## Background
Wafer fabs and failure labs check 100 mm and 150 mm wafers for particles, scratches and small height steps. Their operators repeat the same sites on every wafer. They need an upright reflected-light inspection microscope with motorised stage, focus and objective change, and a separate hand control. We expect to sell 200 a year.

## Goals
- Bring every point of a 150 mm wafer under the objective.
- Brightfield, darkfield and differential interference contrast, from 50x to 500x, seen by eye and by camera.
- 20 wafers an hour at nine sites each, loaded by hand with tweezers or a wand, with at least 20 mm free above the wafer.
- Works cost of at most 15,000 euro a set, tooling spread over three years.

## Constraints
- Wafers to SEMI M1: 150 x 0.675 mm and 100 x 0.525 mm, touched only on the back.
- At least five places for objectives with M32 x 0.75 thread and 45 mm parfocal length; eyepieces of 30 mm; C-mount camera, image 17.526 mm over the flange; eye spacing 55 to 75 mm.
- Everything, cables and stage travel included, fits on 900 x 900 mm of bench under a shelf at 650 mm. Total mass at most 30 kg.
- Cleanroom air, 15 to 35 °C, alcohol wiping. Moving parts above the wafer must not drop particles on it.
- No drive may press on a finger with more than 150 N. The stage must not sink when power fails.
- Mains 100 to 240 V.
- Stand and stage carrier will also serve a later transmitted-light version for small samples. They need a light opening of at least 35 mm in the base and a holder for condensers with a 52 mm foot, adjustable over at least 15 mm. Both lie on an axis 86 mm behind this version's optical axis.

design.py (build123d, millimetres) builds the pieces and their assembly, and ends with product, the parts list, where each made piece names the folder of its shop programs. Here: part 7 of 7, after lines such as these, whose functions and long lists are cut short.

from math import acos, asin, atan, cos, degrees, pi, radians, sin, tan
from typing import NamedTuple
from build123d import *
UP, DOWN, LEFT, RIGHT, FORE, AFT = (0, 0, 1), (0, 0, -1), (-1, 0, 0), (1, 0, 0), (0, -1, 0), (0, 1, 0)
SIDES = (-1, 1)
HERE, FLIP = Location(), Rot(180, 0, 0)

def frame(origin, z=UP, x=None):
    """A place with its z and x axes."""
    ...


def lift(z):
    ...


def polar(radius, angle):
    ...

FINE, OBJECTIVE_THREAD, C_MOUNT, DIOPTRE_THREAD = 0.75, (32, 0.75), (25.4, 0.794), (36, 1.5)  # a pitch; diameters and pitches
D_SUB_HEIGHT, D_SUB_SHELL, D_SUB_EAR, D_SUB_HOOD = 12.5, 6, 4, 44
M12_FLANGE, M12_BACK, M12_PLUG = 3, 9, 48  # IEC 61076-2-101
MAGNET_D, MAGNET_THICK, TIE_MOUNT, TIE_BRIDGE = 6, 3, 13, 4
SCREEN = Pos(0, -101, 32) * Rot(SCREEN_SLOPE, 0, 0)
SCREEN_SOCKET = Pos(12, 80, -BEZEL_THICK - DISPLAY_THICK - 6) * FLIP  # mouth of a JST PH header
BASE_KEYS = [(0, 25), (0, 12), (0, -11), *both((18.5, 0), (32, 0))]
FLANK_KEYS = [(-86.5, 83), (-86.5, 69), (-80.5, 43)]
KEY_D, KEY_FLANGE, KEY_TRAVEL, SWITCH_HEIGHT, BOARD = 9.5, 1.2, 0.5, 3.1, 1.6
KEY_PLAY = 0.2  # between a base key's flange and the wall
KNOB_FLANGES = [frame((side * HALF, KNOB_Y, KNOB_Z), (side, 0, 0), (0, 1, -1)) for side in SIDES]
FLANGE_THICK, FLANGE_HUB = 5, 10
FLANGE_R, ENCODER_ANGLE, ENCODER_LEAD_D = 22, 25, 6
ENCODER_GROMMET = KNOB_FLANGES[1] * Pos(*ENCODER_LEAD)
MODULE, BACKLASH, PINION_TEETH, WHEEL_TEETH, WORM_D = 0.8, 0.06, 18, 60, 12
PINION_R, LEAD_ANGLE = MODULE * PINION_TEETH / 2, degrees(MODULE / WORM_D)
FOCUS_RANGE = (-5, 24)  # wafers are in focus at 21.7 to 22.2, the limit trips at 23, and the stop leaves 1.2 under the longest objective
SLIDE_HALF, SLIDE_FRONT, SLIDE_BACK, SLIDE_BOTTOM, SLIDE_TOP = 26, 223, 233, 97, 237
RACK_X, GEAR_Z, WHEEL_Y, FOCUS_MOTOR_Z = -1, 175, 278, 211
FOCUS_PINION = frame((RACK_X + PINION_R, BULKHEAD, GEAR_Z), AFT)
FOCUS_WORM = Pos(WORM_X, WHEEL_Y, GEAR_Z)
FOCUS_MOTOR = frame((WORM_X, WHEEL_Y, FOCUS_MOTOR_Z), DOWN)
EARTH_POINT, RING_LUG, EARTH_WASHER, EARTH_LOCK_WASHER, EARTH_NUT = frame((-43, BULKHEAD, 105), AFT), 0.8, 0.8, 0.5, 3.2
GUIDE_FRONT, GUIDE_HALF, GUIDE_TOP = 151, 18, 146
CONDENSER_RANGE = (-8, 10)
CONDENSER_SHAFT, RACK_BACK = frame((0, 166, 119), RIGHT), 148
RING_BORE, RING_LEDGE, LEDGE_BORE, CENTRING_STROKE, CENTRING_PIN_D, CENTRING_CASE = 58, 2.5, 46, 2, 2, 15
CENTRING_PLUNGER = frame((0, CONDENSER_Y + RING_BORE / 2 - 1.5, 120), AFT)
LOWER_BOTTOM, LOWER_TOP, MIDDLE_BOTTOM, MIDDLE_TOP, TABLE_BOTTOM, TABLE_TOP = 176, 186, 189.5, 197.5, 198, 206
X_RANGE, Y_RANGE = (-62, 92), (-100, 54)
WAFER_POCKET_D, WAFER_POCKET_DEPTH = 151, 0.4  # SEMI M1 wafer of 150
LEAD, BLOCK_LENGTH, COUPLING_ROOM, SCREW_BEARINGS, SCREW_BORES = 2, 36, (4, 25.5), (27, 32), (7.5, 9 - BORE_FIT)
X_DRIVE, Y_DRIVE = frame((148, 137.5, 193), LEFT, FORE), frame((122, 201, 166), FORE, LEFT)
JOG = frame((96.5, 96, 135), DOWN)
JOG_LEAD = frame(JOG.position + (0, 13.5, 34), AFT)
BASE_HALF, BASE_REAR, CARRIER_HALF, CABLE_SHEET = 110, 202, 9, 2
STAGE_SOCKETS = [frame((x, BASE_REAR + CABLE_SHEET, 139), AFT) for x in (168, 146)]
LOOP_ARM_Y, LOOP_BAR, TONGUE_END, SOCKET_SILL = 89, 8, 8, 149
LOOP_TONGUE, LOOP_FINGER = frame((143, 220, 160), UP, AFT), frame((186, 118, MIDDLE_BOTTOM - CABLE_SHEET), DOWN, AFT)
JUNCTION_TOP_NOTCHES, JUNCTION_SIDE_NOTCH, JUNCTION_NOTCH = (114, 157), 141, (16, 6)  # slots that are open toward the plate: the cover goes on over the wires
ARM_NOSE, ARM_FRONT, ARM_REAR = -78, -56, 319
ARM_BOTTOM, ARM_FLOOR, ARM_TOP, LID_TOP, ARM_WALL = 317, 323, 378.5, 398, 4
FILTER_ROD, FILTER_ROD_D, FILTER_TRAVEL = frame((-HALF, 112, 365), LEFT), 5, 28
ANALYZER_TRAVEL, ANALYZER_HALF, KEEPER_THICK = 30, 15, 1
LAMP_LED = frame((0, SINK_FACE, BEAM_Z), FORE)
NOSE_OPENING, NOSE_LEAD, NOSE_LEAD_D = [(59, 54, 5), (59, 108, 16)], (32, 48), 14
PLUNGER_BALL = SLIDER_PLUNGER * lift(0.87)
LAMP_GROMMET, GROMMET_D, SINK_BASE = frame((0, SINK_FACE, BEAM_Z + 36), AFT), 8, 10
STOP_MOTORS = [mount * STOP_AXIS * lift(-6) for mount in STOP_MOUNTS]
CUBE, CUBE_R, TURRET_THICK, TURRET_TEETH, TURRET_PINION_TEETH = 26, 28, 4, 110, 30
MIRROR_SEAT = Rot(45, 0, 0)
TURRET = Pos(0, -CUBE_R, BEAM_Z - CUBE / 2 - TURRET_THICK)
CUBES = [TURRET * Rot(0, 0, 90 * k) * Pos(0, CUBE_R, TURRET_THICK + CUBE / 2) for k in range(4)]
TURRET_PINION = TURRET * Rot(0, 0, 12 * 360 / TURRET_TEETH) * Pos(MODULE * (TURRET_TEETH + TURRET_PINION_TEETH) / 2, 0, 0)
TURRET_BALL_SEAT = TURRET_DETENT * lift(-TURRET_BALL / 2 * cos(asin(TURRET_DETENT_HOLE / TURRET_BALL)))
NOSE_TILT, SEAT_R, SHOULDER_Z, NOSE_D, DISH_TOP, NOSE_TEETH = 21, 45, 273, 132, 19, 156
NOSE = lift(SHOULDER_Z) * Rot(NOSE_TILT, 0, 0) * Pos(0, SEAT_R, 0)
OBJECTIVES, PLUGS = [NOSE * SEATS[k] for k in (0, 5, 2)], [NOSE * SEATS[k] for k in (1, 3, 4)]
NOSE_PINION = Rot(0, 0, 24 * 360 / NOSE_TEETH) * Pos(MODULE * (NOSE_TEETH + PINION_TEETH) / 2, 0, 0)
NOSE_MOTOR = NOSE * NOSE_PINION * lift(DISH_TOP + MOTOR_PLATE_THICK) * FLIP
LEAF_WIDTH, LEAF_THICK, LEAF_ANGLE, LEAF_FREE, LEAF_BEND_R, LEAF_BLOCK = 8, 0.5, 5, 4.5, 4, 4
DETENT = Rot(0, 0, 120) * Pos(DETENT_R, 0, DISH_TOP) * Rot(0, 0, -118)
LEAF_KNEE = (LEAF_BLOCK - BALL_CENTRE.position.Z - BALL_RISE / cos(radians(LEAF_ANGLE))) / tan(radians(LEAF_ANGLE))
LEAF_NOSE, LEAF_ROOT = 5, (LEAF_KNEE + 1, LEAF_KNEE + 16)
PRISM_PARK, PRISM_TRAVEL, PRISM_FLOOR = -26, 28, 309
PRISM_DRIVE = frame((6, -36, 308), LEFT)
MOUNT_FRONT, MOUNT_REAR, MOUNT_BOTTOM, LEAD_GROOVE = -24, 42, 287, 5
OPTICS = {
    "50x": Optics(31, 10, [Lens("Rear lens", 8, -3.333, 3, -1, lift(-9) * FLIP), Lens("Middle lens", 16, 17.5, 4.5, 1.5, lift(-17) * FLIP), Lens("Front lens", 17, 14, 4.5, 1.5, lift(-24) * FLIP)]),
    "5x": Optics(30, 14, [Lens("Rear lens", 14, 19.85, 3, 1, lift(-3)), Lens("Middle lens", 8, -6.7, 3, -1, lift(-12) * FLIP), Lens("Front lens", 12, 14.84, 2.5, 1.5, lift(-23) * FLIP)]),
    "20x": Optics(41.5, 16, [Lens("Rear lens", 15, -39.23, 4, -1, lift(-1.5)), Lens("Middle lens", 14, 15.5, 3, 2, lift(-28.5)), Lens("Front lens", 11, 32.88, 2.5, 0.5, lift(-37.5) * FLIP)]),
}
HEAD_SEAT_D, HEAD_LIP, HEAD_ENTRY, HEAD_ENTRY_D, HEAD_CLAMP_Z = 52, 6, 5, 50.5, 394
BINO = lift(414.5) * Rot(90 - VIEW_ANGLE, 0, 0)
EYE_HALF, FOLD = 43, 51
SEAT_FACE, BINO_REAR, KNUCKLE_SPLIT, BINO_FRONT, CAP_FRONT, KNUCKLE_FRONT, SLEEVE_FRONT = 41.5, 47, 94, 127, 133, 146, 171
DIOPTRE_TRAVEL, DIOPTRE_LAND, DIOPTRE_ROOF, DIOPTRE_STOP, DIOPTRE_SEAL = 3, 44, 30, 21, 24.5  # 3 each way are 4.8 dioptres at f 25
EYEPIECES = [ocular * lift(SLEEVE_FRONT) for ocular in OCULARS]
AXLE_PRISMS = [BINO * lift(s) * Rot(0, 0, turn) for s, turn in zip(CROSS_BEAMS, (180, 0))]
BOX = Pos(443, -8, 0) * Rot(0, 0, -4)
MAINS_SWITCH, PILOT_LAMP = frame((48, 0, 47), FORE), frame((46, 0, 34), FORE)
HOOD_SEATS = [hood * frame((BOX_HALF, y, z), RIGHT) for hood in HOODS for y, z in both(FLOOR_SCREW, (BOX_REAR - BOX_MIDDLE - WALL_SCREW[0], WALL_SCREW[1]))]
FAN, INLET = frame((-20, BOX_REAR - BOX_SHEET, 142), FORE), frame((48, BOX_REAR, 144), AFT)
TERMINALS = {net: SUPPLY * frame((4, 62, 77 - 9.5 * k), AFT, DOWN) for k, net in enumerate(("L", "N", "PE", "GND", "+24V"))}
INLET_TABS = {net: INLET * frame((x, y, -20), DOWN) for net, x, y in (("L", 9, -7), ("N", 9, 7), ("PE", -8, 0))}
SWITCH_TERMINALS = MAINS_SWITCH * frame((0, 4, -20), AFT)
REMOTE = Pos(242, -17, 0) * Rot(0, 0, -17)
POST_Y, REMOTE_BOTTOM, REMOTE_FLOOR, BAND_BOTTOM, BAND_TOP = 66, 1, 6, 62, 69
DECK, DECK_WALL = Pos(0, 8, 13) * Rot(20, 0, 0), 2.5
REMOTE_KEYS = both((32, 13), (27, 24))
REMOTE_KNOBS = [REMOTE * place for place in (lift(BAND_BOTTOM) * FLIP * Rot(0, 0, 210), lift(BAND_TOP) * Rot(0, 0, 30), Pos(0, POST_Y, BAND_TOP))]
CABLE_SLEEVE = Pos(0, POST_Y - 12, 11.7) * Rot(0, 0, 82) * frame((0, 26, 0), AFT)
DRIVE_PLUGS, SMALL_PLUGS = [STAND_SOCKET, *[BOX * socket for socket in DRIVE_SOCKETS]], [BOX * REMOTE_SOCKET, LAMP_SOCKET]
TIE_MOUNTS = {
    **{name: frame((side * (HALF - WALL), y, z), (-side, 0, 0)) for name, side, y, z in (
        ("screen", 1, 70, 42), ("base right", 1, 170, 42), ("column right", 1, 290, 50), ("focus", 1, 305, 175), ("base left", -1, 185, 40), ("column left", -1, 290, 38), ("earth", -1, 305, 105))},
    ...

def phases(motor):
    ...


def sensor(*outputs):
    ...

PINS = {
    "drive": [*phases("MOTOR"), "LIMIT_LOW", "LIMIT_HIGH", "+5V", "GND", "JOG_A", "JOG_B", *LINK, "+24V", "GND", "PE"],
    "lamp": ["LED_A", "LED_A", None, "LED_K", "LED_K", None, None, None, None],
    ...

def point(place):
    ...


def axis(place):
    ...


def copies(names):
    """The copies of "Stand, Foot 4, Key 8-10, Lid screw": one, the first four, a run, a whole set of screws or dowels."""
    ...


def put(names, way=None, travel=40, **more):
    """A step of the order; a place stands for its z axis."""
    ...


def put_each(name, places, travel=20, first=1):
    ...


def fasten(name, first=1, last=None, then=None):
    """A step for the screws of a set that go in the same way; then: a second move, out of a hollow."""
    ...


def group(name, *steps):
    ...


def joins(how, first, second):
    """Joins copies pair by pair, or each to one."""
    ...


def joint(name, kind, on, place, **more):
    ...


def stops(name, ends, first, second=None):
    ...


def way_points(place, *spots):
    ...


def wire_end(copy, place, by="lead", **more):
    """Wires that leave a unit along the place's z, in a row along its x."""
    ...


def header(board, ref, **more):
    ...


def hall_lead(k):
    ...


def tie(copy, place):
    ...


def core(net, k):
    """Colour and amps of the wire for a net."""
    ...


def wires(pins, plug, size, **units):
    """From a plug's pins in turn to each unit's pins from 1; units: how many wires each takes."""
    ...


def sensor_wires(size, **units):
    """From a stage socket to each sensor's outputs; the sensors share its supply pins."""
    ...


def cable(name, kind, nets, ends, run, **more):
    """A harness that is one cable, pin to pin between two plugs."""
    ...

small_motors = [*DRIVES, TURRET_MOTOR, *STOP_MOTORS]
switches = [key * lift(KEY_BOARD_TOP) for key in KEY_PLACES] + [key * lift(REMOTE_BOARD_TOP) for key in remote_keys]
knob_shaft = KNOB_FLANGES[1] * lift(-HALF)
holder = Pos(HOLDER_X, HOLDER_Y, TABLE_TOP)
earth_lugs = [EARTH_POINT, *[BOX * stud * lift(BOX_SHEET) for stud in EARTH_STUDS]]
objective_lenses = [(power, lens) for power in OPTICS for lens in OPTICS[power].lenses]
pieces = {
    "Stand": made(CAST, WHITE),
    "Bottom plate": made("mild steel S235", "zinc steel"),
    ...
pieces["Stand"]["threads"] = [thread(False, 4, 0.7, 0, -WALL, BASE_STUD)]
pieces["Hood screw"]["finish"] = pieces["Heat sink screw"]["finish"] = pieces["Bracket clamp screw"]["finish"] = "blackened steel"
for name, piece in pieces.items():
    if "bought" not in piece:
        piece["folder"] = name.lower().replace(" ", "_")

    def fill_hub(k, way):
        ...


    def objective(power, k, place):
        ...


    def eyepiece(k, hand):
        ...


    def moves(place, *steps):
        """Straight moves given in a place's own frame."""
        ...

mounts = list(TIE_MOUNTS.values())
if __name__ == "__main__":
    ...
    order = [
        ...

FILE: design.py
        *[group(f"cube {letter}", put(f"Reflector cube {k}-{k}"), put(plate, cube * MIRROR_SEAT),
                *([put(f"Cube hood {k - 1}-{k - 1}", UP), *put_each("Polarizer", [cube, cube * Rot(-90, 0, 0)], first=2 * k - 3)] if k in (2, 3) else []))
          for k, (letter, cube, plate) in enumerate(zip("ABCD", CUBES, ("Half mirror 1-1", "Half mirror 2-2", "Half mirror 3-3", "Ring mirror")), 1)],
        group(
            "turret", put("Reflector turret"), *fill_hub(1, DOWN), put("Cube pin", UP),
            *[put(f"@cube {letter}", UP) for letter in "ABCD"], *fasten("Cube screw"), put("Home magnet 3-3", DOWN),
        ),
        group("turret drive", put("Motor stool"), put("Stepper 3-3, Stepper shaft 3-3", UP), *fasten("Turret motor screw"), put("Turret pinion", DOWN), *fasten("Turret pinion screw")),
        *[group(name, put(f"Stop mount {k}-{k}"), put(f"Relay lens {k}-{k}", FORE), put(f"Stepper {k + 3}-{k + 3}, Stepper shaft {k + 3}-{k + 3}", AFT),
                *fasten("Stop motor screw", 4 * k - 3, 4 * k), put(f"Hall switch {k + 6}-{k + 6}", FORE), *fasten("Stop sensor screw", 2 * k - 1, 2 * k),
                put(disc, FORE), put(f"Home magnet {k}-{k}", FORE), *fasten("Stop disc screw", k, k)) for k, name, disc in ((1, "field stop", "Stop disc"), (2, "aperture stop", "Aperture disc"))],
        group("field lens", put("Lens stand"), put("Field lens", FORE)),
        group("filter", put("Filter holder"), put("Filter insert", UP), put("Filter", FORE)),
        group("window", put("Window ring"), put("Window glass", RIGHT)),
        group("lamp", put("Heat sink"), put("Lamp LED", FORE), *fasten("LED screw"), put("Lamp grommet", AFT, 60)),
        group("filter bush", put("Filter bush"), put("Filter O-ring", RIGHT), put("Filter gland", RIGHT)),
        group(
            "illuminator", put("Illuminator housing"), put("Lid pin, Stop mount pin, Lens stand pin", UP), put("Turret plunger, Turret plunger ball", DOWN),
            put("@nosepiece", DOWN, 70), *fasten("Nosepiece screw"),
            put("Nosepiece cover", FORE, 120), put("Thumb screw", FORE), put("Magnet 2", FORE), put("@window", LEFT),
            *put_each("Tie mount", mounts[13:18], 8, 14), put("Hall switch 9-9", UP, 60), *fasten("Turret sensor screw"),
            put("@turret", UP, 60), put("Pivot stud", UP, 60), put("@turret drive", UP, 60), *fasten("Stool screw"),
            put("@field stop", UP, 60), put("@aperture stop", UP, 60), *fasten("Stop mount screw"), put("@field lens", UP, 60), *fasten("Lens stand screw"),
            put("Filter collar", LEFT), put("@filter bush", LEFT), put("@filter", UP, 60), put("Filter rod", LEFT, 80), *fasten("Filter holder screw"), put("Filter knob", LEFT),
            put("Lamp tube", AFT), *fasten("Lamp tube screw"), put("Collector lens", AFT), put("Lamp house", AFT), *fasten("Lamp house screw"), put("@lamp", AFT, 70), *fasten("Heat sink screw"),
        ),
        put("@illuminator", UP), *fasten("Illuminator screw"),
        group("stand board", put("Stand board"), put("Stand socket, Lamp socket", AFT)),
        group("rear panel", put("Rear panel"), put("Standoff 6", AFT), put("@stand board", FORE), *fasten("Stand board screw")),
        put("@rear panel", AFT), *fasten("Rear panel screw"),
        group("analyzer", put("Analyzer slider"), put("Analyzer", UP)),
        group("lid", put("Illuminator lid"), put("Slider plunger, Slider plunger ball", DOWN), put("@analyzer", DOWN), put("Slider keeper", DOWN), *fasten("Keeper screw")),
        put("@lid", UP), *fasten("Lid screw"),
        group("door", put("Turret door"), put("Magnet 3-4", AFT)), put("@door", FORE),
        *[step for k, power in enumerate(OPTICS) for step in objective(power, k + 1, OBJECTIVES[k])],
        *put_each("Seat plug", [plug * FLIP for plug in PLUGS], 8),
        group(
            "head", put("Head plate"), put("Deflecting prism", UP), put("Prism seat", UP, 60), *fasten("Prism seat screw"),
            group("tube lens", put("Dovetail ring"), put("Tube lens", UP)), put("@tube lens", DOWN), *fasten("Dovetail screw"),
            group("head cover", put("Head cover"), put("Head cover insert 4", DOWN)), put("@head cover", UP, 80), *fasten("Head cover screw"), put("Head tower", UP),
            group("camera tube", put("Camera tube"), put("Camera lens", DOWN)), put("@camera tube", UP, 70), put("Camera cap", UP),
            group(
                "binocular", put("Hinge axle"), put("Right prism housing", BINO, 120), put("Splitter prism", path=moves(AXLE_PRISMS[1], (29.5, 0, 0), (0, 0, 100))),
                put("Left prism housing", BINO, 120), put("Folding prism", path=moves(AXLE_PRISMS[0], (29.5, 0, 0), (0, 0, 100))), *fasten("Fold stop screw"),
                put("Folding prism 2-2, Long prism", BINO, 100), put("Right housing cap", BINO), put("Left housing cap", BINO), put("Eyepiece sleeve 2", BINO),
                put("Hinge washer", BINO), put("Scale cap", BINO), *fasten("Scale cap screw"), put("Prism cover", path=moves(BINO, (0, -12, 0), (0, 0, 100))),
            ),
            put("@binocular", BINO), *fasten("Axle screw"), *eyepiece(1, "left"), *eyepiece(2, "right"),
        ),
        put("@head", path=[[HEAD_ENTRY, 0, 0], [0, 0, 40]]), *fasten("Head clamp screw"),
        group("backplane", put("Backplane"), put("Card socket 3, Remote socket, USB socket", UP)),
        *[group(f"card {letter}", put(f"Driver card {k}-{k}"), put(f"Drive socket {k}-{k}", BOX * frame((0, 0, 0), RIGHT))) for k, letter in enumerate("XYZ", 1)],
        group("cards", put("@backplane"), *[put(f"@card {letter}", UP) for letter in "XYZ"]),
        group("box front", put("Box front"), put("Mains switch, Mains button", BOX * MAINS_SWITCH), put("Switch nut", BOX * MAINS_SWITCH * FLIP), put("Pilot lamp", BOX * PILOT_LAMP)),
        group("hood", put("Box tray"), put("Box hood 1-1", DOWN), put("Box hood 2-2", DOWN), *fasten("Tray screw")),
        group(
            "box", put("Box chassis"), put("Standoff 7-10", DOWN), put("Earth stud 2", BOX * INLET), *put_each("Hood nut", [seat * FLIP for seat in HOOD_SEATS], 8),
            put("Box foot 4", DOWN), put("@box front", BOX * MAINS_SWITCH), *fasten("Box front screw"),
            put("@cards", path=moves(BOX, (0, -6.2, 0), (0, 0, 180))), *fasten("Backplane screw"), put("Card retainer", UP, 100), *fasten("Card retainer screw"),
            put("Power supply", UP, 180), *fasten("Supply screw"), put("Fan", UP, 80), *fasten("Fan screw"), put("Mains inlet", BOX * INLET), *fasten("Inlet screw"),
            *put_each("Tie mount", mounts[18:21], 8, 19),
            *[put(names, path=moves(BOX, (0, -45, 0), (0, 0, 100))) for names in ("Earth washer 2-3", "Earth lock washer 2-3", "Earth nut 2", "Earth nut 3-4")], put("@hood", UP, 180),
            *put_each("Hood washer", HOOD_SEATS, 8), *fasten("Hood screw"),
        ),
        put("@box", UP), put("Sample box, Filter case, Base stud 2-4", UP),
        group("remote board", put("Remote board"), put("Key switch 11-14, Key switch plunger 11-14", REMOTE * DECK)),
        group(
            "remote arm", put("Remote arm"), *[put(f"Encoder {k}-{k}, Encoder shaft {k}-{k}", place) for k, place in enumerate(REMOTE_KNOBS, 2)], *fasten("Remote encoder screw"),
            *put_each("Remote stage knob", REMOTE_KNOBS[:2], 40), put("Remote focus knob", UP),
        ),
        group(
            "remote", put("Remote body"), put("@remote arm", UP), *fasten("Remote arm screw", then=(0, 0, -50)), put("Cable sleeve", REMOTE * CABLE_SLEEVE),
            put("Remote key 4", REMOTE * DECK * FLIP, 8), put("@remote board", path=[*moves(REMOTE * DECK, (0, 0, -1)), [0, 0, -30]]), *fasten("Remote board screw"),
            put("Remote base", DOWN), *fasten("Remote base screw"), put("Remote foot 6", DOWN),
        ),
        put("@remote", UP),
        put("X plug, Y plug", AFT, 12), *put_each("Drive plug", DRIVE_PLUGS), *put_each("Small plug", SMALL_PLUGS), *fasten("Plug screw"),
    ]

    # The electrics
    # Supply        source                          current  feeds
    # 100-240 V     C14 inlet with fuse             1.2 A    the power supply, through the front switch (Mains, Mains earth)
    # 24 V          power supply                    4.2 A    backplane (Box supply), cards, fan (Fan), pilot lamp (Pilot lamp); 2 A to the stand board (Stand cable)
    # 5 V, 3.3 V    converters on the backplane     0.5 A    its controller, limit switches, stage knob, remote control (Remote cable)
    # 5 V, 3.3 V    converters on the stand board   0.8 A    its controller, screen, focus knob, home sensors
    # 3.4 V         lamp driver on the stand board  2.8 A    LED (Lamp cable)
    # Fuses on the backplane: F1 5 A for all; F2 0.5 A for fan and pilot lamp; F3 0.75 A for the 5 V that leave it. Each card has 2 A on its 24 V core
    # Load or sensor                    drive or input                              harness
    # Focus motor, two limits           driver card 3, through the stand board      Stand cable, Focus drive
    # Stage X motor, two limits         driver card 1                               X cable, Stage X
    # Stage Y motor, two limits, knob   driver card 2                               Y cable, Stage Y
    # Stop discs, home sensors          stand board U5, U6, J9                      Illuminator
    # Reflector turret, home sensor     stand board U7, J10                         Illuminator
    # DIC actuator, home sensor         stand board U8, J11                         Illuminator, Prism drive
    # Nosepiece motor, seat sensor      stand board U9, J11                         Illuminator
    # Screen, focus knob, ten keys      stand board J3 to J6                        Screen and knob, Base keys, Flank keys
    # Remote knobs and keys             remote board, over RS-485                   Remote encoders, Remote cable
    # Computer                          backplane U5, J8                            USB socket at the rear of the box
    # The front switch cuts all drives. Upward the focus clutch leaves 120 N for a finger, and a hand can push the stage down against it. Downward the motor runs at a tenth of
    # its current, so that 73 N and the stage's weight stay under 150 N on a finger. The other drives give 31 N at most.
    def mounted(*names, bundle=3.6):
        return {name: tie(f"Tie mount-{list(TIE_MOUNTS).index(name) + 1}", TIE_MOUNTS[name] * lift(TIE_BRIDGE + bundle / 2)) for name in names}

    def drive_plug(k):
        return wire_end("Stand socket-1" if k == 1 else f"Drive socket-{k - 1}", DRIVE_PLUGS[k - 1] * lift(D_SUB_HOOD), "D-sub 15", drawn=f"Drive plug-{k}", keyed="labelled by axis")

    def small_plug(k, socket):
        return wire_end(socket, SMALL_PLUGS[k - 1] * lift(D_SUB_HOOD), "D-sub 9", drawn=f"Small plug-{k}")

    def motor_lead(k):
        return wire_end(f"Stepper-{k}", small_motors[k - 1] * frame((10, 0, -25), RIGHT), pitch=1.2)

    def terminals(*nets):
        return wire_end("Power supply-1", BOX * TERMINALS[nets[len(nets) // 2]], "ferrule", pins={net: point(BOX * TERMINALS[net]) for net in nets})

    def inlet_tab(net):
        return wire_end("Mains inlet-1", BOX * INLET_TABS[net], "spade 4.8")

    def earth_lug(k, way):
        return wire_end(f"Earth stud-{k}", earth_lugs[k] * frame((0, 0, 0), way, UP), "ring M4")

    def in_box(*spots):
        return way_points(BOX, *spots)

    def stage_plug(letter, place, pins):
        return wire_end(f"{letter} socket-1", place * lift(M12_PLUG), f"M12 {pins}", drawn=f"{letter} plug-1")

    def solder_cups(letter, place, pins):
        back = place * FLIP * lift(M12_BACK)
        return wire_end(f"{letter} socket-1", back, "solder", pins={str(k + 1): point(back * Pos(*polar(3.3, 360 * k / pins))) for k in range(pins)})

    encoder_side = KNOB_FLANGES[1] * Rot(0, 0, ENCODER_ANGLE)
    remote_leads = {"x": (6, BAND_BOTTOM - 5, AFT), "y": (6, BAND_TOP + 5, AFT), "z": (POST_Y - 6, BAND_TOP + 5, FORE)}
    sleeve = REMOTE * CABLE_SLEEVE
    prism_pair = frame((53, 72, 336), FORE)
    prism_pins = len(phases("PRISM") + sensor("PRISM_HOME"))
    into_junction = {"via": ["stage rear", 82, [78, 192, 160], [96, 197, 143], [107, 197.5, JUNCTION_SIDE_NOTCH], "junction", 44, [135, 187, 139], [141, 180, 139], "socket"], "cover": "braid"}
    harnesses = [
        {
            "name": "Screen and knob", "after": "Port cap-1",
            "ends": {
                "j3": header("Stand board", "J3"), "j4": header("Stand board", "J4", fitted_in_place=True),
                "display": wire_end("Touchscreen-1", SCREEN * SCREEN_SOCKET, "JST PH 5"), "knob": wire_end("Focus encoder-1", encoder_side * frame((9.5, 0, FLANGE_HUB + 6), RIGHT), "solder", pitch=0.9),
            },
            "holds": {**mounted("column right", "base right", "screen"), "flange": {"by": "Encoder grommet-1", "at": point(ENCODER_GROMMET), "along": RIGHT}},
            "runs": [
                ["j3", 130, [30, 330, 35], "column right", 125, "base right", 105, "screen", 120, [30, 10, 18], "display"], ["j4", 135, [30, 330, 85], "column right"],
                {"via": ["column right", 85, [50, 235, 62], "flange"], "cover": "sleeve"}, ["flange", 26, "knob"],
            ],
            "wires": wires("screen", "j3", "AWG26", display=5) + wires("focus encoder", "j4", "AWG28", knob=4),
        },
        {
            "name": "Base keys", "after": "Port cap-1",
            "ends": {"j5": header("Stand board", "J5"), "keys": header("Base key board", "J1")}, "holds": mounted("column left", "base left"),
            "runs": [["j5", 130, [-30, 330, 35], "column left", 110, "base left", 95, [-34, 125, 39], "keys"]], "wires": wires("base keys", "j5", "AWG28", keys=8),
        },
        {
            "name": "Flank keys", "after": "Flank key screw-1",
            "ends": {"j6": header("Stand board", "J6"), "keys": header("Flank key board", "J1")}, "holds": mounted("flank"),
            "runs": [["j6", 80, [-42, 356, 52], "flank", 105, [-64, 310, 60], [-90, 312, 60], "keys"]], "wires": wires("flank keys", "j6", "AWG28", keys=4),
        },
        {
            "name": "Focus drive", "after": "Port cap-1",
            "ends": {
                "j7": header("Stand board", "J7"), "j8": header("Stand board", "J8"), "motor": wire_end("Focus motor-1", FOCUS_MOTOR * frame((21, 0, -29), RIGHT), pitch=2),
                "low": hall_lead(1), "high": hall_lead(2),
            },
            "holds": mounted("focus", "low limit", "high limit"),
            "runs": [
                ["j7", 115, [35, 335, 200], "focus", 115, [40, 282, 225], "motor"], ["j8", 120, [35, 335, 135], "focus"],
                ["focus", 85, [54, 272, 140], "low limit", 36, [12, 250, 131], "low"], ["focus", 85, [54, 272, 210], "high limit", 36, [12, 250, 220], "high"],
            ],
            "wires": wires("focus motor", "j7", "AWG24", motor=4) + wires("focus limits", "j8", "AWG28", low=3, high=3),
        },
        {
            "name": "Stand earth", "after": "Port cap-1",
            "ends": {"j12": header("Stand board", "J12"), "lug": wire_end("Stand-1", frame(EARTH_POINT.position, DOWN, AFT), "ring M4")}, "holds": mounted("earth"),
            "runs": [["j12", 115, [-35, 335, 130], "earth", 70, [-50, 270, 84], "lug"]], "wires": [["PE", "j12.1", "lug.1", "AWG22 green-yellow"]],
        },
        {
            "name": "Stage X", "after": "Socket nut-2",
            "ends": {
                "socket": solder_cups("X", STAGE_SOCKETS[0], 8), "motor": wire_end("Stepper-1", X_DRIVE * frame((0, -10, -25), FORE), pitch=1.2),
                "low": hall_lead(3), "high": hall_lead(4),
            },
            "holds": {
                "arm": tie("Loop arm-1", Pos(164, LOOP_ARM_Y, MIDDLE_BOTTOM - CABLE_SHEET - 2.2)), "finger": tie("Loop arm-1", LOOP_FINGER * lift(2.2)), "tongue": tie("Socket plate-1", LOOP_TONGUE * lift(2.2)),
            },
            "runs": [
                ["low", 65, [140, 68, 187], [151, 86, 184], "arm"], ["high", 55, [136, 74, 188], [151, 86, 184], "arm"], ["motor", 70, [168, 124, 177], [152, 98, 182], "arm"],
                {"via": ["arm", 45, [181, 94, 185], "finger", 285, [186, 250, 180], [165, 292, 170], [143, 260, 163], "tongue"], "cover": "braid"},
                {"via": ["tongue", 88, [148, 203, 163], [157, 197.5, 154], [157, 196, 145], [158, 184, 140], [165, 178, 139], "socket"], "cover": "braid"},
            ],
            "wires": wires("drive", "socket", "AWG28 flex", motor=4) + sensor_wires("AWG28 flex", low=["LIMIT_LOW"], high=["LIMIT_HIGH"]),
        },
        {
            "name": "Stage Y", "after": "Socket nut-2",
            "ends": {
                "socket": solder_cups("Y", STAGE_SOCKETS[1], 12), "motor": wire_end("Stepper-2", Y_DRIVE * frame((0, 10, -25), AFT), pitch=1.2),
                "low": hall_lead(5), "high": hall_lead(6),
            },
            "holds": mounted("front limit", "stage middle", "stage rear", "junction"),
            "runs": [
                ["low", 85, [109.5, 26, 177], [102, 26, 172], [70, 12, 171], "front limit", 85, "stage middle", 70, "stage rear"], into_junction,
                ["high", 80, [109.5, 131, 177], [102, 131, 172], [74, 159, 171], "stage rear"],
                ["motor", 62, [120, 217, 148], [115, 204, 152.5], [114, 197.5, 148], [116, 196, 141], "junction"],
            ],
            "wires": wires("drive", "socket", "AWG28", motor=4) + sensor_wires("AWG28", low=["LIMIT_LOW"], high=["LIMIT_HIGH"]),
        },
        {
            "name": "Stage knob", "after": "Socket nut-2",
            "ends": {"socket": solder_cups("Y", STAGE_SOCKETS[1], 12), "jog": wire_end("Encoder-1", JOG * FLIP, pitch=0.8)}, "holds": mounted("stage rear", "junction"),
            "runs": [["jog", 125, *way_points(JOG_LEAD, (0, 8, -13.5), (0, 0, -9), (0, 0, 4)), [74, 140, 168], "stage rear"], into_junction],
            "wires": sensor_wires("AWG28", jog=["JOG_A", "JOG_B"]),
        },
        {
            "name": "Remote encoders", "after": "Remote encoder screw-6",
            "ends": {
                "j2": header("Remote board", "J2", fitted_in_place=True, after="Remote board screw-1"),
                **{name: wire_end(f"Encoder-{k}", REMOTE * frame((0, y, z), way), "solder", pitch=0.8) for k, (name, (y, z, way)) in enumerate(remote_leads.items(), 2)},
            },
            "holds": {"post": {"at": point(REMOTE * Pos(0, POST_Y, 50)), "along": UP}},
            "runs": [
                ["j2", 55, *way_points(REMOTE, (0, 62, 24)), "post"],
                *[
                    [name, length, *way_points(REMOTE, (0, y, z), (0, y + 4, BAND_TOP - 3.5), (0, POST_Y - 4, BAND_TOP - 3.5), (0, POST_Y, BAND_BOTTOM - 2)), "post"]
                    for name, length, y, z in (("x", 80, 14, BAND_BOTTOM), ("y", 80, 14, BAND_TOP), ("z", 38, POST_Y - 13, BAND_TOP))
                ],
            ],
            "wires": wires("remote encoders", "j2", "AWG30", x=4, y=4, z=4),
        },
        {
            "name": "Remote cable", "after": "Remote board screw-1",
            "ends": {
                "j1": header("Remote board", "J1", fitted_in_place=True), "strip": {"by": "strip", "at": point(sleeve * lift(-2)), "along": axis(sleeve)},
                "plug": small_plug(1, "Remote socket-1"),
            },
            "holds": {"sleeve": {"by": "Cable sleeve-1", "at": point(sleeve * lift(10)), "along": axis(sleeve)}},
            "runs": [["j1", 24, "strip", 12, "sleeve", 495, [175, 100, 3], [220, 230, 3], [350, 290, 3], "plug"]],
            "wires": wires("remote", "j1", "AWG28", strip=4),
            "cables": [{"kind": "4x0.08 screened cable", "d": 4.5, "from": "strip", "to": "plug", "cores": [[net, str(k), str(PINS["remote port"].index(net) + 1), *core(net, k)] for k, net in enumerate(PINS["remote"], 1)]}],
        },
        {
            "name": "Prism drive", "after": "Actuator screw-1",
            "ends": {
                "pair": {"by": f"PicoBlade {prism_pins}", "at": point(prism_pair), "out": FORE, "row": UP, "mates": "Illuminator.pair"},
                "motor": wire_end("Prism actuator-1", PRISM_DRIVE * frame((3.8, -6.5, -26), RIGHT, UP), pitch=0.8), "home": hall_lead(11),
            },
            "holds": {name: {"by": "glue", "on": "Nosepiece mount-1", "at": [NOSE_LEAD[0], y, ARM_BOTTOM - LEAD_GROOVE + 1.5], "along": AFT} for name, y in (("groove front", -10), ("groove rear", 34))},
            "runs": [
                ["motor", 23, "groove front", 55, "groove rear", 65, [33, 48, 320], [39, 47, 332], [51, 52, 336], "pair"],
                ["home", 80, [10, -26, 293], [30, -26.3, 294], [33, -26.3, 308], "groove front"],
            ],
            "wires": wires("nosepiece", "pair", "AWG28", motor=4, home=3),
        },
        {
            "name": "Illuminator", "after": "Illuminator screw-1",
            "ends": {
                **{ref.lower(): header("Stand board", ref, fitted_in_place=True) for ref in ("J9", "J10", "J11")},
                "field": motor_lead(4), "field_home": hall_lead(7), "aperture": motor_lead(5), "aperture_home": hall_lead(8), "cubes": motor_lead(3), "cubes_home": hall_lead(9),
                "nose": wire_end("Gearmotor-1", NOSE_MOTOR * lift(-40) * FLIP, "solder", pitch=8), "nose_home": hall_lead(10),
                "pair": {"by": f"PicoBlade {prism_pins}", "at": point(prism_pair), "out": AFT, "row": UP, "mates": "Prism drive.pair"},
            },
            "holds": {**mounted("arm front", "turret"), **mounted("nosepiece", "stops", bundle=5), **mounted("arm rear", "ceiling", bundle=6)},
            "runs": [
                ["j9", 120, [-30, 340, 222], [-28, 352, 262], "ceiling"], ["j10", 150, [30, 342, 225], [0, 354, 268], "ceiling"], ["j11", 125, [8, 342, 222], [-12, 354, 262], "ceiling"],
                ["ceiling", 135, [-22, 300, 275], [-25, 285, 292], [-22, 285, 320], "arm rear", 100, [48, 272, 335], [56, 245, 334], "stops", 105, [56, 165, 334], [49, 135, 329], "nosepiece"],
                ["aperture", 65, [46, 268, 348], [42, 283, 334], "arm rear"], ["aperture_home", 80, [52, 245, 341], [46, 276, 336], "arm rear"],
                ["field", 135, [46, 197, 354], [53, 224, 335], [52, 262, 334], "arm rear"], ["field_home", 60, [52, 168, 340], "stops"],
                ["nosepiece", 40, "pair"], ["nosepiece", 90, [56, 90, 356], [52, 72, 380], "nose"], ["nosepiece", 60, "turret", 55, [57, 28, 364], "cubes"],
                ["turret", 85, [46, 38, 346], [22, 45, 332], "arm front", 50, [-16, 38, 330], "cubes_home"], ["arm front", 50, [-15, 52, 329], [-10, 65, 325], "nose_home"],
            ],
            "wires": [
                *wires("stops", "j9", "AWG28", field=4, field_home=3, aperture=4, aperture_home=3), *wires("turret", "j10", "AWG28", cubes=4, cubes_home=3),
                *wires("nosepiece", "j11", "AWG28", pair=prism_pins, nose=2, nose_home=3),
            ],
        },
        {
            "name": "Lamp cable", "after": "Lamp grommet-1",
            "ends": {
                "led": wire_end("Lamp LED-1", LAMP_LED * frame((0, 10, BOARD + 0.8), AFT), "solder", pitch=4),
                "strip": {"by": "strip", "at": point(LAMP_GROMMET * lift(4)), "along": AFT}, "plug": small_plug(2, "Lamp socket-1"),
            },
            "holds": {"grommet": {"by": "Lamp grommet-1", "at": point(LAMP_GROMMET * lift(16)), "along": AFT}},
            "runs": [["led", 31, "strip", 12, "grommet", 290, [0, 470, 378], [8, 492, 335], [8, 485, 225], "plug"]],
            "wires": [["LED_A", "led.1", "strip.1", "AWG22 silicone red", 2.8], ["LED_K", "led.2", "strip.2", "AWG22 silicone black", 2.8]],
            "cables": [{"kind": "2x0.34 silicone cable", "d": 4.5, "from": "strip", "to": "plug", "cores": [["LED_A", "1", "1", "red", 2.8], ["LED_K", "2", "5", "black", 2.8]]}],
        },
        {
            "name": "Mains", "after": "Tie mount-21",
            "ends": {"live": inlet_tab("L"), "neutral": inlet_tab("N"), "switch": wire_end("Mains switch-1", BOX * SWITCH_TERMINALS, "ferrule", pitch=5), "supply": terminals("L", "N")},
            "holds": mounted("mains rear", "mains front", bundle=6),
            "runs": [
                {"via": ["live", 65, *in_box((58, 138, 136)), "mains rear", 60, "mains front", 85, *in_box((50, 24, 98)), "switch"], "cover": "sleeve"},
                {"via": ["neutral", 76, *in_box((50, 138, 126)), "mains rear"], "cover": "sleeve"},
                {"via": ["supply", 125, *in_box((61, 175, 98), (58, 160, 115)), "mains rear"], "cover": "sleeve"},
            ],
            "wires": [
                ["L", "live.1", "switch.1", "0.75 mm2 brown", 1.2], ["L_SWITCHED", "switch.2", "supply.L", "0.75 mm2 brown", 1.2], ["N", "neutral.1", "supply.N", "0.75 mm2 blue", 1.2],
            ],
        },
        {
            "name": "Mains earth", "after": "Tie mount-21", "ends": {"inlet": inlet_tab("PE"), "lug": earth_lug(1, LEFT)},
            "runs": [["inlet", 80, *in_box((30, 140, 136), (20, 160, 118)), "lug"]], "wires": [["PE", "inlet.1", "lug.1", "0.75 mm2 green-yellow"]],
        },
        {
            "name": "Box supply", "after": "Tie mount-21",
            "ends": {"supply": terminals("PE", "GND", "+24V"), "lug": earth_lug(2, FORE), "j1": header("Backplane", "J1")}, "holds": mounted("supply side", bundle=5),
            "runs": [["supply", 110, *in_box((45, 177, 52), (32, 160, 50)), "supply side", 80, *in_box((28, 60, 58)), "j1"], ["lug", 115, *in_box((31, 172, 65), (32, 140, 56)), "supply side"]],
            "wires": [
                ["+24V", "supply.+24V", "j1.1", "0.75 mm2 orange", 4.2], ["GND", "supply.GND", "j1.2", "0.75 mm2 black", 4.2],
                ["PE", "lug.1", "j1.3", "0.75 mm2 green-yellow"], ["PE", "lug.1", "supply.PE", "0.75 mm2 green-yellow"],
            ],
        },
        {
            "name": "Fan", "after": "Tie mount-21", "ends": {"j6": header("Backplane", "J6"), "fan": wire_end("Fan-1", BOX * FAN * frame((-30, -20, 8), LEFT), pitch=1.5)},
            "runs": [["j6", 125, *in_box((-62, 128, 70), (-62, 165, 112)), "fan"]], "wires": wires("fan", "j6", "AWG26", fan=2),
        },
        {
            "name": "Pilot lamp", "after": "Tie mount-21", "ends": {"j7": header("Backplane", "J7"), "lamp": wire_end("Pilot lamp-1", BOX * PILOT_LAMP * lift(-6) * FLIP, "solder", pitch=2.5)},
            "runs": [["j7", 70, *in_box((10, 28, 42), (38, 22, 36)), "lamp"]], "wires": wires("pilot lamp", "j7", "AWG26", lamp=2),
        },
        cable("X cable", "8x0.14 screened flex cable", PINS["drive"][:8], (stage_plug("X", STAGE_SOCKETS[0], 8), drive_plug(2)), [415, [215, 325, 110], [320, 340, 40], [405, 290, 55]]),
        cable("Y cable", "10x0.14 screened flex cable", PINS["drive"][:10], (stage_plug("Y", STAGE_SOCKETS[1], 12), drive_plug(3)), [515, [195, 335, 115], [320, 380, 30], [432, 305, 50]]),
        cable("Stand cable", "12x0.25 screened cable", [None if net in ("+5V", "JOG_A", "JOG_B") else net for net in PINS["drive"]], (drive_plug(1), drive_plug(4)), [770, [40, 505, 35], [220, 520, 5], [420, 430, 5], [468, 300, 45]]),
    ]

    def key_rest(k):
        return -KEY_PLAY if k <= len(BASE_KEYS) else 0

    keys = list(enumerate(zip(copies("Key 10, Remote key 4"), ["Stand-1"] * len(BASE_KEYS) + ["Left flank-1"] * len(FLANK_KEYS) + ["Remote body-1"] * len(REMOTE_KEYS)), 1))
    rack_ratio = radians(PINION_R)  # mm a degree
    dioptre_range = [side * 360 * DIOPTRE_TRAVEL / DIOPTRE_THREAD[1] for side in SIDES]
    leaf_knee = NOSE * DETENT * frame((LEAF_KNEE, 0, LEAF_BLOCK + LEAF_THICK / 2), AFT)
    product = {
        "name": "Upright wafer inspection microscope",
        "yearly": 200,
        "pieces": pieces,
        "bodies": {
            "frame": copies("Stand"),
            "focus": copies(
                "Focus slide, Focus runner 2, Focus runner screw, Focus rack, Focus rack screw, Stage bracket, Bracket clamp screw, Stage base, Stage screw, Stage way 3-4, Y way screw, Y preload screw, "
                "Motor block 2-2, Stepper 2-2, Screw bearing outer 3-4, Y motor screw, Y block screw, Stage stalk, Encoder, Stage encoder screw, Limit magnet 2, Condenser guide 2, Guide screw, "
                "Screw spacer 2-2, Screw bearing plate 2-2, Y bearing screw, Hall switch 5-6, Y limit screw, Tie mount 10-12, Socket plate, Socket plate screw, X socket, Y socket, Socket nut 2, X plug, Y plug, "
                "Junction cover, Junction screw, Tie mount 23-23"
            ),
            "focus pinion": copies("Focus pinion, Clutch hub, Clutch spring, Clutch nut 2, Worm wheel, Wheel pin, Gear bearing inner 2"),
            "focus worm": copies("Worm, Worm screw, Focus motor shaft, Screw bearing inner 5-5"),
            "focus knobs": copies("Knob shaft, Focus knob 2, Shaft bearing inner 2, Focus encoder rotor"),
            "stage y": copies(
                "Stage saddle, Stage runner 3-4, Y runner screw, Y runner pin, Stage way 2, X way screw, X preload screw, Stage stop pin 2, Y nut carrier, Y carrier screw, Lead nut 2-2, "
                "Motor block, Stepper, Screw bearing outer 2, Screw spacer, Screw bearing plate, X bearing screw, X motor screw, X block screw, Hall switch 3-4, X limit screw, Limit magnet 5-5, Loop arm, Loop arm screw"
            ),
            "stage x": copies("Stage table, Stage runner 2, X runner screw, X runner pin, X nut carrier, X carrier screw, Lead nut, Limit magnet 3-4, Wafer holder, Wafer"),
            "x screw": copies("Lead screw, Coupling, Stepper shaft, Screw bearing inner 2"),
            "y screw": copies("Lead screw 2-2, Coupling 2-2, Stepper shaft 2-2, Screw bearing inner 3-4"),
            "stage knob": copies("Stage knob, Encoder shaft"),
            "condenser": copies("Condenser holder, Condenser rack, Condenser rack screw, Condenser stop pin, Centring screw 2, Centring plunger, Condenser clamp screw"),
            "centring pin": copies("Centring plunger pin"),
            "condenser knobs": copies("Condenser shaft, Condenser pinion, Condenser knob 2, Condenser knob screw, Friction washer 2"),
            "nosepiece": copies(
                "Objective carrier, Hub bearing outer 3-4, Hub spacer 2-2, Objective 50x, Objective 5x, Objective 20x, Ring lens 3, Lens cell 50x, Lens cell 5x, Lens cell 20x, Parfocal ring 3, Lock ring 3, "
                "Seat plug 3, Index magnet, Home magnet 5-9, Detent bush 6"
            ) + [f"{lens.name} {power}-1" for power, lens in objective_lenses],
            "nosepiece pinion": copies("Nosepiece pinion, Nosepiece pinion screw, Gearmotor shaft"),
            "turret": copies("Reflector turret, Hub bearing outer 2, Hub spacer, Reflector cube 4, Cube hood 2, Cube screw, Cube pin, Half mirror 3, Ring mirror, Polarizer 4, Home magnet 3-3"),
            "turret pinion": copies("Turret pinion, Turret pinion screw, Stepper shaft 3-3"),
            "turret detent": copies("Turret plunger ball"),
            "field stop": copies("Stop disc, Stop disc screw 1, Stepper shaft 4-4, Home magnet"),
            "aperture stop": copies("Aperture disc, Stop disc screw 2-2, Stepper shaft 5-5, Home magnet 2-2"),
            "dic prism": copies("Prism slider, DIC prism, Prism actuator rod, Home magnet 4-4"),
            "filter": copies("Filter rod, Filter knob, Filter holder, Filter insert, Filter holder screw, Filter"),
            "analyzer": copies("Analyzer slider, Analyzer"),
            "analyzer detent": copies("Slider plunger ball"),
            "door": copies("Turret door, Magnet 3-4"),
            "left eye": copies("Left prism housing, Left housing cap, Folding prism 2, Eyepiece sleeve, Eyepiece body, Dioptre O-ring, Dioptre stop screw 1, Eyepiece screw 1, Fold stop screw 1"),
            "right eye": copies(
                "Right prism housing, Prism cover, Right housing cap, Splitter prism, Long prism, Eyepiece sleeve 2-2, Eyepiece body 2-2, "
                "Dioptre O-ring 2-2, Dioptre stop screw 2-2, Eyepiece screw 2-2, Fold stop screw 2-2"
            ),
            "left dioptre": copies("Dioptre ring, Eyepiece cell, Eyepiece lens 2, Eyecup"),
            "right dioptre": copies("Dioptre ring 2-2, Eyepiece cell 2-2, Eyepiece lens 3-4, Eyecup 2-2"),
            "remote x": copies("Remote stage knob, Encoder shaft 2-2"),
            "remote y": copies("Remote stage knob 2-2, Encoder shaft 3-3"),
            "remote focus": copies("Remote focus knob, Encoder shaft 4-4"),
            "mains button": copies("Mains button"),
            **{f"key {k}": [key, f"Key switch plunger-{k}"] for k, (key, _) in keys},
        },
        "joins": [
            *joins("glue", "Foot 4", "Bottom plate"), *joins("glue", "Box foot 4", "Box chassis"), *joins("glue", "Remote foot 6", "Remote base"),
            *joins("glue", "Left flank, Right flank, Head tower", "Left trim, Right trim, Head cover"),
            *joins("press", "Standoff 6", "Rear panel"), *joins("press", "Standoff 7-10, Earth stud 2, Hood nut 8", "Box chassis"),
            *joins("solder", "Key switch 7", "Base key board"), *joins("solder", "Key switch 8-10", "Flank key board"), *joins("solder", "Key switch 11-14", "Remote board"),
            *joins("solder", "Card socket 3, Remote socket, USB socket", "Backplane"), *joins("solder", "Drive socket 3", "Driver card 3"), *joins("solder", "Stand socket, Lamp socket", "Stand board"),
            *joins("glue", "Tie mount 9", "Stand"), *joins("glue", "Tie mount 10-12", "Stage base"), *joins("glue", "Limit magnet 5", "Focus slide, Stage table, Y nut carrier"),
            *joins("glue", "Tie mount 13-13, Tie mount 22-22", "Stand"), *joins("glue", "Tie mount 14-18", "Illuminator housing"), *joins("glue", "Tie mount 19-21", "Power supply"), *joins("glue", "Tie mount 23-23", "Socket plate"),
            *joins("glue", "Home magnet 4", "Stop disc, Aperture disc, Reflector turret, Prism slider"), *joins("glue", "Index magnet, Home magnet 5-9", "Objective carrier"),
            *joins("press", "Slider plunger, Filter gland, Lamp grommet, Encoder grommet", "Illuminator lid, Filter bush, Heat sink, Knob flange 2-2"),
            *joins("press", "Screw bearing outer 5-5, Screw bearing inner 5-5", "Worm stay, Worm"),
            *joins("rests", "Port cap, Wafer holder, Wafer", "Stand, Stage table, Wafer holder"), *joins("rests", "Sample box, Filter case, Base stud 2-4", "Box tray"),
            *joins("press", "Shaft bearing outer 2", "Knob flange 2"), *joins("press", "Gear bearing outer 2", "Gear bracket"), *joins("press", "Shaft bearing inner 2, Gear bearing inner 2", "Knob shaft, Focus pinion"),
            *joins("press", "Screw bearing outer 4", "Motor block 2"), *joins("press", "Screw bearing inner 4", "Lead screw 2"),
            *joins("press", "Hub bearing outer 4", "Reflector turret, Objective carrier"), *joins("press", "Hub bearing inner 4", "Pivot stud 2"),
            *joins("clamp", "Coupling 2", "Lead screw 2"), *joins("clamp", "Coupling 2", "Stepper shaft 2"), *joins("clamp", "Focus encoder rotor", "Knob shaft"),
            *joins("press", "Condenser pinion, Filter knob", "Condenser shaft, Filter rod"),
            *joins("press", "Stage knob, Remote stage knob 2, Remote focus knob", "Encoder shaft 4"), *joins("press", "Focus knob 2", "Knob shaft"),
            *joins("press", "Stage stop pin 2", "Stage saddle"), *joins("press", "Condenser stop pin, Wheel pin, Cable sleeve, Filter insert", "Condenser holder, Focus pinion, Remote body, Filter holder"),
            *joins("press", "Head cover insert 4", "Head cover"), *joins("press", "Detent bush 6", "Objective carrier"),
            *joins("press", "Gear bracket pin, Nosepiece pin", "Stand, Nosepiece mount"), *joins("press", "X runner pin, Y runner pin", "Stage table, Stage saddle"),
            *joins("press", "Lid pin, Stop mount pin, Lens stand pin", "Illuminator housing"), *joins("press", "Cube pin", "Reflector turret"),
            *joins("glue", "Magnet 4", "Illuminator housing, Turret door"), *joins("glue", "Window ring, Light seal", "Illuminator housing"),
            *joins("glue", "Window glass, Filter, Analyzer, Collector lens, DIC prism, Relay lens 2", "Window ring, Filter holder, Analyzer slider, Lamp tube, Prism slider, Stop mount 2"),
            *joins("glue", "Half mirror 3, Ring mirror", "Reflector cube 4"), *joins("glue", "Cube hood 2", "Reflector cube 2-3"),
            *joins("glue", "Polarizer 4", "Cube hood, Reflector cube 2-2, Cube hood 2-2, Reflector cube 3-3"),
            *joins("glue", "Nosepiece rim, Pilot lamp", "Nosepiece dish, Box front"),
            *joins("glue", "Ring lens 3", "Lens cell 50x, Lens cell 5x, Lens cell 20x"),
            *[[f"{lens.name} {power}-1", f"Lens cell {power}-1", "glue"] for power, lens in objective_lenses],
            *joins("glue", "Field lens, Tube lens, Deflecting prism, Camera lens, Prism cover", "Lens stand, Dovetail ring, Head plate, Camera tube, Right prism housing"),
            *joins("glue", "Folding prism 2, Splitter prism, Long prism", "Left prism housing, Right prism housing"),
            *joins("glue", "Eyepiece lens 4", "Eyepiece cell 2"), *joins("glue", "Dioptre ring 2", "Eyepiece cell 2"), *joins("press", "Eyecup 2", "Dioptre ring 2"),
        ],
        "joints": [
            joint("focus", "slide", "frame", Pos(0, SLIDE_BACK + 5.5, GEAR_Z), range=FOCUS_RANGE),

            joint("focus pinion", "hinge", "frame", FOCUS_PINION),
            joint("focus worm", "hinge", "frame", FOCUS_WORM),
            joint("focus knobs", "hinge", "frame", knob_shaft),
            joint("stage y", "slide", "focus", frame((0, 20, LOWER_TOP), AFT), range=Y_RANGE),
            joint("stage x", "slide", "stage y", frame((0, 20, MIDDLE_TOP), RIGHT), range=X_RANGE),
            joint("y screw", "hinge", "focus", Y_DRIVE),
            joint("x screw", "hinge", "stage y", X_DRIVE),
            joint("stage knob", "hinge", "focus", JOG),
            joint("condenser knobs", "hinge", "focus", CONDENSER_SHAFT * FLIP, range=[round(end / rack_ratio, 1) for end in CONDENSER_RANGE], holds_by=copies("Friction washer, Stage bracket")),
            joint("condenser", "slide", "focus", Pos(0, GUIDE_FRONT, 125), range=CONDENSER_RANGE),
            joint("centring pin", "slide", "condenser", CENTRING_PLUNGER, range=[0, CENTRING_STROKE], holds_by=copies("Centring plunger, Centring plunger pin")),
            joint("nosepiece", "hinge", "frame", NOSE),
            joint("nosepiece pinion", "hinge", "frame", NOSE * NOSE_PINION),
            joint("turret", "hinge", "frame", TURRET),
            joint("turret pinion", "hinge", "frame", TURRET_PINION),
            joint("turret detent", "slide", "frame", TURRET_BALL_SEAT * FLIP, range=[0, 0.8]),
            joint("field stop", "hinge", "frame", STOP_MOTORS[0]),
            joint("aperture stop", "hinge", "frame", STOP_MOTORS[1]),
            joint("dic prism", "slide", "frame", frame((PRISM_PARK, 0, PRISM_FLOOR + 4), RIGHT), range=[0, PRISM_TRAVEL]),
            joint("filter", "slide", "frame", FILTER_ROD, range=[0, FILTER_TRAVEL], holds_by=copies("Filter O-ring, Filter rod")),
            joint("analyzer", "slide", "frame", frame((0, 0, ARM_TOP + 1.5), LEFT), range=[0, ANALYZER_TRAVEL], holds_by=copies("Slider plunger ball, Analyzer slider")),
            joint("analyzer detent", "slide", "frame", PLUNGER_BALL, range=[0, 0.8]),
            joint("door", "slide", "frame", frame((0, ARM_FRONT, 336), FORE), range=[0, 30], comes_out=True),
            joint("left eye", "hinge", "frame", BINO * lift(KNUCKLE_SPLIT), range=[0, FOLD], holds_by=copies("Hinge washer, Left housing cap")),
            joint("right eye", "hinge", "frame", BINO * lift(KNUCKLE_SPLIT) * FLIP, range=[0, FOLD], holds_by=copies("Hinge axle, Right prism housing")),
            joint("left dioptre", "screw", "left eye", EYEPIECES[0], pitch=DIOPTRE_THREAD[1], range=dioptre_range, holds_by=copies("Dioptre O-ring, Dioptre ring")),
            joint("right dioptre", "screw", "right eye", EYEPIECES[1], pitch=DIOPTRE_THREAD[1], range=dioptre_range, holds_by=copies("Dioptre O-ring 2-2, Dioptre ring 2-2")),
            *[joint(name, "hinge", "frame", place) for name, place in zip(("remote x", "remote y", "remote focus"), REMOTE_KNOBS)],
            joint("mains button", "slide", "frame", BOX * MAINS_SWITCH * FLIP, range=[0, 3]),
            *[joint(f"key {k}", "slide", "frame", switch * lift(SWITCH_HEIGHT) * FLIP, range=[key_rest(k), KEY_TRAVEL], holds_by=[f"Key switch-{k}", f"Key switch plunger-{k}"]) for k, switch in enumerate(switches, 1)],
        ],
        "stops": [
            *stops("focus", FOCUS_RANGE, "Focus slide, Stand"),
            *stops("stage x", X_RANGE, "Stage table, Stage stop pin"),
            *stops("stage y", Y_RANGE, "Stage stop pin 2-2, Stage base"),
            *stops("condenser", CONDENSER_RANGE, "Condenser stop pin, Condenser guide 2-2", "Condenser holder, Stage base"),
            *stops("centring pin", (CENTRING_STROKE,), "Centring plunger pin, Centring plunger"),
            *stops("dic prism", (0, PRISM_TRAVEL), "Prism slider, Nosepiece mount"),
            *stops("filter", (0, FILTER_TRAVEL), "Filter knob, Filter bush", "Filter holder, Filter bush"),
            *stops("analyzer", (0, ANALYZER_TRAVEL), "Analyzer slider, Illuminator lid"),
            *stops("door", (0,), "Turret door, Illuminator housing"),
            *stops("left eye", (0, FOLD), "Fold stop screw 1, Hinge axle"),
            *stops("right eye", (0, FOLD), "Fold stop screw 2-2, Hinge axle"),
            *stops("left dioptre", dioptre_range, "Dioptre ring, Eyepiece body", "Eyepiece cell, Dioptre stop screw 1"),
            *stops("right dioptre", dioptre_range, "Dioptre ring 2-2, Eyepiece body 2-2", "Eyepiece cell 2-2, Dioptre stop screw 2-2"),
            *stops("mains button", (3,), "Mains button, Mains switch"),
            *[{"joint": f"key {k}", "at": key_rest(k), "between": [key, wall]} for k, (key, wall) in keys],
            *[{"joint": f"key {k}", "at": KEY_TRAVEL, "between": [f"Key switch plunger-{k}", f"Key switch-{k}"]} for k, _ in keys],
        ],
        "couples": [
            {"follows": "focus pinion", "drive": "focus", "ratio": round(1 / rack_ratio, 4), "between": copies("Focus pinion, Focus rack")},
            {"follows": "focus worm", "drive": "focus pinion", "ratio": -WHEEL_TEETH, "between": copies("Worm, Worm wheel")},
            {"follows": "x screw", "drive": "stage x", "ratio": 360 / LEAD, "between": copies("Lead screw, Lead nut"), "unit": True},
            {"follows": "y screw", "drive": "stage y", "ratio": 360 / LEAD, "between": copies("Lead screw 2-2, Lead nut 2-2"), "unit": True},
            {"follows": "condenser", "drive": "condenser knobs", "ratio": round(rack_ratio, 5), "between": copies("Condenser rack, Condenser pinion")},
            {"follows": "nosepiece pinion", "drive": "nosepiece", "ratio": -NOSE_TEETH / PINION_TEETH, "between": copies("Nosepiece pinion, Objective carrier")},
            {"follows": "turret pinion", "drive": "turret", "ratio": -TURRET_TEETH / TURRET_PINION_TEETH, "between": copies("Turret pinion, Reflector turret")},
        ],
        "followers": [
            {"joint": "detent", "between": copies("Detent ball, Objective carrier, Detent bush 6"), "toward": -1},
            {"joint": "turret detent", "between": copies("Turret plunger ball, Reflector turret"), "toward": -1},
            {"joint": "analyzer detent", "between": copies("Slider plunger ball, Analyzer slider"), "toward": -1},
        ],
        "limbs": [{
            "name": "detent", "of": "Detent spring-1", "box": [[-2 * LEAF_NOSE, -LEAF_WIDTH, 0], [LEAF_KNEE, LEAF_WIDTH, 2 * LEAF_BLOCK]],
            "at": point(leaf_knee), "axis": axis(leaf_knee), "range": [0, 1.5], "with": copies("Detent ball, Detent ball screw"),
        }],
        "drives": [
            # 0.25 N m x 60 x 0.35 on a radius of 7.2 would give 730 N; the clutch passes 180, and the worm locks itself
            {"joint": "focus", "by": copies("Focus motor, Focus motor shaft"), "rated": 180, "peak": 180, "speed": 5, "brake": True},
            # 0.02 N m x 2 pi x 0.5 on a lead of 2
            {"joint": "stage x", "by": copies("Stepper, Stepper shaft"), "rated": 30, "peak": 31, "speed": 45, "brake": False},
            {"joint": "stage y", "by": copies("Stepper 2-2, Stepper shaft 2-2"), "rated": 30, "peak": 31, "speed": 45, "brake": False},
            {"joint": "nosepiece", "by": copies("Gearmotor, Gearmotor shaft"), "rated": 0.4, "peak": 0.8, "speed": 120, "brake": False},
            {"joint": "turret", "by": copies("Stepper 3-3, Stepper shaft 3-3"), "rated": 0.06, "peak": 0.07, "speed": 180, "brake": False},
            {"joint": "field stop", "by": copies("Stepper 4-4, Stepper shaft 4-4"), "rated": 0.015, "peak": 0.02, "speed": 360, "brake": False},
            {"joint": "aperture stop", "by": copies("Stepper 5-5, Stepper shaft 5-5"), "rated": 0.015, "peak": 0.02, "speed": 360, "brake": False},
            {"joint": "dic prism", "by": copies("Prism actuator, Prism actuator rod"), "rated": 10, "peak": 12, "speed": 10, "brake": False},
        ],
        "tools": [{"on": "Wafer holder-1", "at": point(holder), "payload_kg": 0.5}],
        "order": order,
        "harnesses": harnesses,
        "show": [
            {"move": {"stage y": -99, "stage x": 15, "left eye": 40, "right eye": 40}, "seconds": 1.2},
            {"move": {"stage y": -24, "nosepiece": 60, "turret": 90}, "seconds": 1.2},
            {"move": {"focus": 22.2, "focus knobs": 360, "remote focus": 180, "dic prism": 26, "field stop": 60, "aperture stop": 120}, "seconds": 1.4},
            {"move": {"stage x": -40, "stage y": 10, "remote x": 180, "remote y": 120}, "seconds": 1},
            {"move": {"stage x": 50, "nosepiece": 0, "remote x": -180, "stage knob": 180}, "seconds": 1.2},
        ],
        "spec": {
            "grams": 23000,
            "wafer": 150, "volts": 230, "watts": 100, "range_c": [15, 35],
            "mates": [["Wafer holder-1", "wafer pocket 150", point(holder * lift(-WAFER_POCKET_DEPTH)), UP]],
        },
    }
